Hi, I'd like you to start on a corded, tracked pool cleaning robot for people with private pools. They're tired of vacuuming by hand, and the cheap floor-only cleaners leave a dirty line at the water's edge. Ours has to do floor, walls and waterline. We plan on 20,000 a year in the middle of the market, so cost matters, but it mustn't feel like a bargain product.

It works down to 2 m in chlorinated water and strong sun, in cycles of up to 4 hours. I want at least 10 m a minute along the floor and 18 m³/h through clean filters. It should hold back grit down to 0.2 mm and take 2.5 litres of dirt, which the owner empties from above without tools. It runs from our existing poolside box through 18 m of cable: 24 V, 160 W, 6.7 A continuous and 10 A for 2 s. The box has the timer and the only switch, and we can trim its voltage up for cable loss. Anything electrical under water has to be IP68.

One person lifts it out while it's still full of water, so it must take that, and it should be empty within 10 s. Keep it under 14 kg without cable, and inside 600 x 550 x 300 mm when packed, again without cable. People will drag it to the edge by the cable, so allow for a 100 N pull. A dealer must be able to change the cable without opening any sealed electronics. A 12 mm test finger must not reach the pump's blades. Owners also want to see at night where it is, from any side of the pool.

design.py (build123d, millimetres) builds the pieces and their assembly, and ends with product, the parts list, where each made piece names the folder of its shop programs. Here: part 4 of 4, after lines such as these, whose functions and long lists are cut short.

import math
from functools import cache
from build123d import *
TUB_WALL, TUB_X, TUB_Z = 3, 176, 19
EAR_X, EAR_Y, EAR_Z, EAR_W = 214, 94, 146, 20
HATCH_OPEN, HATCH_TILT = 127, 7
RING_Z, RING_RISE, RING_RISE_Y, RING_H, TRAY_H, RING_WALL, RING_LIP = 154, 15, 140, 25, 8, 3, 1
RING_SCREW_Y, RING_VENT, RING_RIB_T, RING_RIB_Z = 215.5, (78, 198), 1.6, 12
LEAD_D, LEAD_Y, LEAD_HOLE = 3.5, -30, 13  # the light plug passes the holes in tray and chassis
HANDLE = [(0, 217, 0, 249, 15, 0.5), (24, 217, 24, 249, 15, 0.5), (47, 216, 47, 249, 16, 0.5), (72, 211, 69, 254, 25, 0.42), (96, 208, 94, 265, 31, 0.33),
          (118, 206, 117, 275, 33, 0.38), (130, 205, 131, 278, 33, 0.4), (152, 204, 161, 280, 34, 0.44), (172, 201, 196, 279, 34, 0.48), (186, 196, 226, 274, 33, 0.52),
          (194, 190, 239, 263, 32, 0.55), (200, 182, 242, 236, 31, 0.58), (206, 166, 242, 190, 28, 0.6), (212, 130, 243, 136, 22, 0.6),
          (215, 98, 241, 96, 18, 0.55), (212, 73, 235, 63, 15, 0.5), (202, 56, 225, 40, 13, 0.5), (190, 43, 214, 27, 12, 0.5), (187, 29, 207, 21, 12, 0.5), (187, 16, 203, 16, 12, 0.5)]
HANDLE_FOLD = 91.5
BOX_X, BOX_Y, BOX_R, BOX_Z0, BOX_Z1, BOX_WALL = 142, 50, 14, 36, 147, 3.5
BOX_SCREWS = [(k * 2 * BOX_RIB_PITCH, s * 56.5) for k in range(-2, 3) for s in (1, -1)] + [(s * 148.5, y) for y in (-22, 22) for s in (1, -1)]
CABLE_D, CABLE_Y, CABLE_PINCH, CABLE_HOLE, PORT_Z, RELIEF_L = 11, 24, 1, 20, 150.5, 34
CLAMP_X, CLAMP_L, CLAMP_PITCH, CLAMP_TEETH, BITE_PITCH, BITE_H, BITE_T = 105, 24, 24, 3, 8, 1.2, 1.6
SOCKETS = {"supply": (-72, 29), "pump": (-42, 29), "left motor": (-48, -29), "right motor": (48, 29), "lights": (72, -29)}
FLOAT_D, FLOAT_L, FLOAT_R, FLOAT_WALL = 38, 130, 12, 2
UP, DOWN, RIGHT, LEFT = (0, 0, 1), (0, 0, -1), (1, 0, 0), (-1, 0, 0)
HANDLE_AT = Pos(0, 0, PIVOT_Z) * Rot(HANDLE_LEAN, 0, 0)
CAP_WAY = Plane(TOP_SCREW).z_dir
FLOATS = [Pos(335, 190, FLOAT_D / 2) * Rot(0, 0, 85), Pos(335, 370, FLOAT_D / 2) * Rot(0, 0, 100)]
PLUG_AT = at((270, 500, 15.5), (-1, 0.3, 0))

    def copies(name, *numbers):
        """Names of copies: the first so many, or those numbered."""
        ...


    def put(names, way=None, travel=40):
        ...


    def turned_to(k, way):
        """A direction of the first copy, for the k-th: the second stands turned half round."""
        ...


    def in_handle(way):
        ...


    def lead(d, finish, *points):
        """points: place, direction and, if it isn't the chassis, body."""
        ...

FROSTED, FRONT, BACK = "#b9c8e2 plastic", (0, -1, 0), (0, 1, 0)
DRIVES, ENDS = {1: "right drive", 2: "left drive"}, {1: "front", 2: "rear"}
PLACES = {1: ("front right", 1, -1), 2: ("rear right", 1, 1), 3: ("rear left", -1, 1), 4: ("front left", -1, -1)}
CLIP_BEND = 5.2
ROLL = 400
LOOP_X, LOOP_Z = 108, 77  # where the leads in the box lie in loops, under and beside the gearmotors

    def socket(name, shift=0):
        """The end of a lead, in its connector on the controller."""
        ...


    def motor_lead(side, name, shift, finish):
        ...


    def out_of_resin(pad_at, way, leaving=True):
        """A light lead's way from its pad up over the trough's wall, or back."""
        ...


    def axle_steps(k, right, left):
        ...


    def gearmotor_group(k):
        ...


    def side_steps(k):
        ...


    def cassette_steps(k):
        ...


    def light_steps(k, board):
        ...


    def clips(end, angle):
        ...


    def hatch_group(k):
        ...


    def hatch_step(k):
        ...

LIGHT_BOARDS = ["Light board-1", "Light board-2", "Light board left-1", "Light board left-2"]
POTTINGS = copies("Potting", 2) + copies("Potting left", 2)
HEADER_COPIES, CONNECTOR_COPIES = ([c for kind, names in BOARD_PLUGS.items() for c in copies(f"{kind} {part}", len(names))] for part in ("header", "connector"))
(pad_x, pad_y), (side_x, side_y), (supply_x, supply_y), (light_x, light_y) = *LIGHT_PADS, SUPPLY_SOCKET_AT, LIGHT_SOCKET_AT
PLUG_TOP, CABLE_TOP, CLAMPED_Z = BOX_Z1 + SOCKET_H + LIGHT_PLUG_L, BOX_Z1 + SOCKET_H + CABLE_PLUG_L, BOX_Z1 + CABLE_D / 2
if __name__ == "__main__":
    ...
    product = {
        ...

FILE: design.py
        # One rail, 24 V, from the poolside supply (6.7 A, and 10 A for 2 s), whose switch and timer stop everything. The supply is set 1.6 V higher, which the floating cable
        # (2 x 2.5 mm2 and a data core) drops. It comes by the cable plug and the supply socket to J1, behind a slow fuse of 8 A.
        # 3.3 V 20 mA, from U1 and U5, for the microcontroller, the gyro and accelerometer U6, the thermistor and the leak electrodes, all on the controller.
        # Right and left gearmotor: 0.9 A, from the H-bridges U3 and U4 by J2 and J3; they limit it to 2 A, which gives the peak of 6 N m. Pump motor: 4.6 A, switched by Q1, by J4.
        # Each of the three has a shunt to the microcontroller, which starts the pump (9 A) before the tracks (8.7 A in all at most), holds both tracks together to 1.55 A beyond 2 s, reverses a jammed track and then cuts it off.
        # Four light boards: 18 mA each, from the high-side switch Q3 and the resettable fuse F2 (0.14 A), by J5, the light socket and its plug, the two-core light lead
        # and a ring of four links inside the bumper; boards and lead ends are potted, since the bumper floods
        # Each lead in the motor box is 120 longer than its way, so that it is plugged in while the lid lies beside the box
        # The floating cable is 18 m long; only its first metre is drawn
        "cables": [
            lead(CABLE_D, "#1668d8 rubber", ((supply_x, supply_y, CABLE_TOP - 8), UP), ((supply_x, supply_y, CABLE_TOP), UP), ((supply_x + 32, supply_y + 12, CABLE_TOP + 34), (0.94, 0.35, 0)),
                 ((10, 58, 198), (0.7, 0.1, -0.7)), ((CLAMP_X - CLAMP_L / 2 - 2, CABLE_Y, CLAMPED_Z), RIGHT), ((CLAMP_X + CLAMP_L, CABLE_Y, CLAMPED_Z), RIGHT),
                 ((TUB_X - 10, CABLE_Y, PORT_Z), RIGHT), ((245, CABLE_Y, PORT_Z - 0.5), RIGHT),
                 *[((f * Pos(x, 0, 0)).position, Plane(f).x_dir, f"float {k}") for k, f in enumerate(FLOATS, 1) for x in (-FLOAT_L / 2, FLOAT_L / 2)],
                 (PLUG_AT.position, Plane(PLUG_AT).z_dir), ((PLUG_AT * Pos(0, 0, 19)).position, Plane(PLUG_AT).z_dir)),
            lead(5, "#1668d8 rubber", ((supply_x, supply_y, BOX_Z1 - 9), DOWN), ((supply_x, supply_y, LOOP_Z + 16), DOWN), ((supply_x - 16, supply_y, LOOP_Z + 1), LEFT), ((-LOOP_X, supply_y, LOOP_Z), LEFT),
                 ((-LOOP_X, -6, LOOP_Z), RIGHT), ((supply_x + 14, -6, LOOP_Z), RIGHT), ((supply_x + 16, SOCKETS["supply"][1], LOOP_Z + 1), LEFT), socket("supply")),
            lead(4, "red rubber", ((-16, 22.5, 71), (-0.58, 0.81, 0)), ((-40, 39, 71), LEFT), ((-LOOP_X, 39, 71), LEFT), ((-LOOP_X, 39, 99), RIGHT), ((-62, 38, 99), (1, -0.2, 0)),
                 ((*SOCKETS["pump"], LOOP_Z + 3), DOWN), socket("pump")),
            *[motor_lead(side, name, shift, finish) for side, name in ((1, "right motor"), (-1, "left motor")) for shift, finish in ((1.25, "red rubber"), (-1.25, "black rubber"))],
            lead(LEAD_D, "white rubber", ((light_x, light_y, BOX_Z1 - 9), DOWN), ((light_x, light_y, LOOP_Z + 12), DOWN), ((light_x + 12, light_y, LOOP_Z), RIGHT), ((LOOP_X, light_y, LOOP_Z), RIGHT),
                 ((LOOP_X, -4, LOOP_Z), LEFT), ((light_x + 20, -4, LOOP_Z - 4), LEFT), ((SOCKETS["lights"][0], -17, LOOP_Z - 8), FRONT), socket("lights")),
            lead(LEAD_D, "white rubber", ((light_x, light_y, PLUG_TOP - 7), UP), ((light_x, light_y, PLUG_TOP + 1), UP), ((86, LEAD_Y, PLUG_TOP + 19), RIGHT),
                 ((160, LEAD_Y, PORT_Z), RIGHT), ((EAR_X - 9, LEAD_Y, PORT_Z), RIGHT), ((EAR_X + 4, LEAD_Y, PORT_Z + 13), UP), ((EAR_X + 5, LEAD_Y - 14, PORT_Z + 26), FRONT),
                 ((EAR_X + 10, -EAR_Y, RING_Z + 12), FRONT), *out_of_resin((side_x + 2, -side_y), (0.2, 1, 0), False)),
            *[lead(LEAD_D, "white rubber", *out_of_resin((pad_x, s * pad_y), LEFT), ((0, s * (RING_SCREW_Y - 6.6), RING_Z + 4), LEFT), *out_of_resin((-pad_x, s * pad_y), RIGHT, False)) for s in (1, -1)],
            *[lead(LEAD_D, "white rubber", *out_of_resin((s * (side_x - 2), -side_y), (-s * 0.2, 1, 0)), ((s * (EAR_X - 9), -EAR_Y, RING_Z + 12), BACK), ((s * (EAR_X - 6), 0, RING_Z + RING_RISE + 3), BACK),
                   ((s * (EAR_X - 9), EAR_Y, RING_Z + 12), BACK), *out_of_resin((s * (side_x - 2), side_y), (-s * 0.2, -1, 0), False)) for s in (1, -1)],
        ],
        "order": [
            put("Chassis-1"),
            *[{"put": [block], "path": [[-3 * side, 0, 0], [0, 0, 170]]} for block, side in zip(copies("Buoyancy block", 4), (1, 1, -1, -1))],
            *[put(copies(piece, 2 * k - 1, 2 * k), turned_to(k, LEFT), 60) for piece in ("Foam washer", "Foam screw") for k in (1, 2)],

            gearmotor_group(1), gearmotor_group(2),
            {"group": "board", "steps": [put("Controller-1"), put(HEADER_COPIES, UP, 10)]},
            {"group": "lid", "steps": [put("Box lid-1"), put("Box seal-1", UP, 15), put("@board", UP, 10), put(copies("Board screw", 6), UP, 15), put(CONNECTOR_COPIES, UP, 15)]},
            {"group": "spreader", "steps": [put("Heat spreader-1"), put("Lip seal-3", UP, 25), put("Lip seal-4", UP, 15), put("Spreader seal-1", UP, 30)]},
            {"group": "motor unit", "steps": [
                put("Motor box-1"), put("Lip seal-1", RIGHT, 15), put("Lip seal-2", LEFT, 15), put("@spreader", DOWN, 130),
                put(["Supply socket-1", "Light socket-1"], UP, 15), put(["Supply socket nut-1", "Light socket nut-1"], DOWN, 120),
                *[{"put": [f"@gearmotor {k}"], "path": [turned_to(k, (-33, 0, 0)), [0, 0, -110]]} for k in DRIVES], put(copies("Bracket screw", 8), DOWN, 120),
                put(["Pump motor-1", "Pump shaft-1"], DOWN, 170), put(copies("Pump screw", 4), DOWN, 120),
                put("@lid", DOWN, 30), put(copies("Lid screw", len(BOX_SCREWS)), DOWN, 20),
                put("Impeller-1", UP, 30), put("Impeller screw-1", UP, 15), put("Shroud-1", UP, 70), put(copies("Top screw", 4), UP, 110)]},
            put("@motor unit", UP, 210), put(copies("Unit screw", 4), UP, 210),
            *axle_steps(1, 1, 4), *axle_steps(2, 2, 3),
            {"group": "plate", "steps": [put("Bottom plate-1"), put(copies("Seat gasket", 2), UP, 40)]},
            put("@plate", DOWN, 40), put(copies("Plate screw", 8), DOWN, 20),
            *[step for k, board in enumerate(LIGHT_BOARDS, 1) for step in light_steps(k, board)],
            {"group": "bumper", "steps": [put("Bumper tray-1"), *[put(f"@light {k}", UP, 20) for k in PLACES], put(copies("Light screw", 8), UP, 15),
                                          {"put": POTTINGS, "in_place": "poured"}, put("Bumper top-1", UP, 40), put(copies("Bumper screw", 5, 6), DOWN, 30)]},
            put("@bumper", UP, 110), put(copies("Bumper screw", 4), DOWN, 30), put("Lead grommet-1", LEFT, 10), put("Light plug-1", UP, 15),
            *side_steps(1), *side_steps(2), *cassette_steps(1), *cassette_steps(2),
            *[{"group": f"cap {k}", "steps": [put(f"Handle cap-{k}"), put(f"Handle float-{k}", in_handle(DOWN), 80)]} for k in (1, 2)],
            {"group": "handle", "steps": [
                put("Handle half-1"), put(copies("Pivot eye", 2), in_handle(FRONT), 30), put("Handle half-2", in_handle(FRONT), 50), put("Eye screw-1", LEFT, 15), put("Eye screw-2", RIGHT, 15),
                *[put(f"@cap {k}", in_handle(turned_to(k, (0.7, 0, 0.7))), 80) for k in (1, 2)], put("Handle inlay-1", RIGHT), put("Handle inlay-2", LEFT),
                put(copies("Handle screw", 1, 2), LEFT, 30), put(copies("Handle screw", 3, 4), RIGHT, 30),
                *[put(f"Handle screw-{4 + k}", in_handle(turned_to(k, -CAP_WAY)), 70) for k in (1, 2)]]},
            put(copies("Pivot washer", 2), UP, 20), put("Friction washer-1", RIGHT, 10), put("Friction washer-2", LEFT, 10), put("@handle", UP, 60),
            *[step for k in (1, 2) for step in (put(f"Pivot bolt-{k}", turned_to(k, LEFT), 45), put(f"Slip washer-{k}", turned_to(k, RIGHT), 20),
                                                {"group": f"knob {k}", "steps": [put(f"Knob-{k}"), put(f"Knob insert-{k}", turned_to(k, LEFT), 15)]}, put(f"@knob {k}", turned_to(k, RIGHT), 30))],
            put("Cable grommet-1", RIGHT, 70), put("Cable plug-1", UP, 15), put("Cable clamp-1", UP, 110), put(copies("Top screw", 5, 6), UP, 110),
            hatch_group(1), hatch_group(2),
            {"group": "dome", "steps": [put("Dome-1"), hatch_step(1), hatch_step(2), put(copies("Keeper washer", 4), DOWN, 80), put(copies("Keeper screw", 4), DOWN, 80)]},
            {"put": ["@dome"], "path": [[0, 0, 110], [0, 450, 0]]}, put(copies("Dome screw", 4), UP, 50),
            put(copies("Float half", 2, 4), DOWN, 30), put(copies("Float half", 1, 3), UP, 30), put("Plug-1", UP, 30),
        ],
        "show": [
            {"light": True, "seconds": 0.4},
            {"move": {"right drive": ROLL, "left drive": ROLL, "impeller": 2160}, "seconds": 2, "steady": True},
            {"move": {"right drive": 0, "left drive": 0, "impeller": 4320}, "seconds": 1.6, "steady": True},
            {"move": clips("front", CLIP_BEND), "seconds": 0.1},
            {"move": {"handle": -HANDLE_FOLD, "front hatch": HATCH_OPEN}, "seconds": 1.1},
            {"move": {"front cassette": 200}, "seconds": 0.9},
        ],
        # The handle lifts the robot with its 15 litres of water, and is tested with 540 N for a jerk; the motor box works at 0.2 bar and is tested at 0.5.
        "spec": {"grams": 12500, "volts": 24, "watts": 160, "ip": 68,
                 "loads": [{"on": "Handle half-1", "newtons": 280, "way": list(UP), "at": list((HANDLE_AT * Pos(0, 5, HANDLE[0][1])).position)}, {"in": "Motor box-1", "bar": 0.5}]},
    }
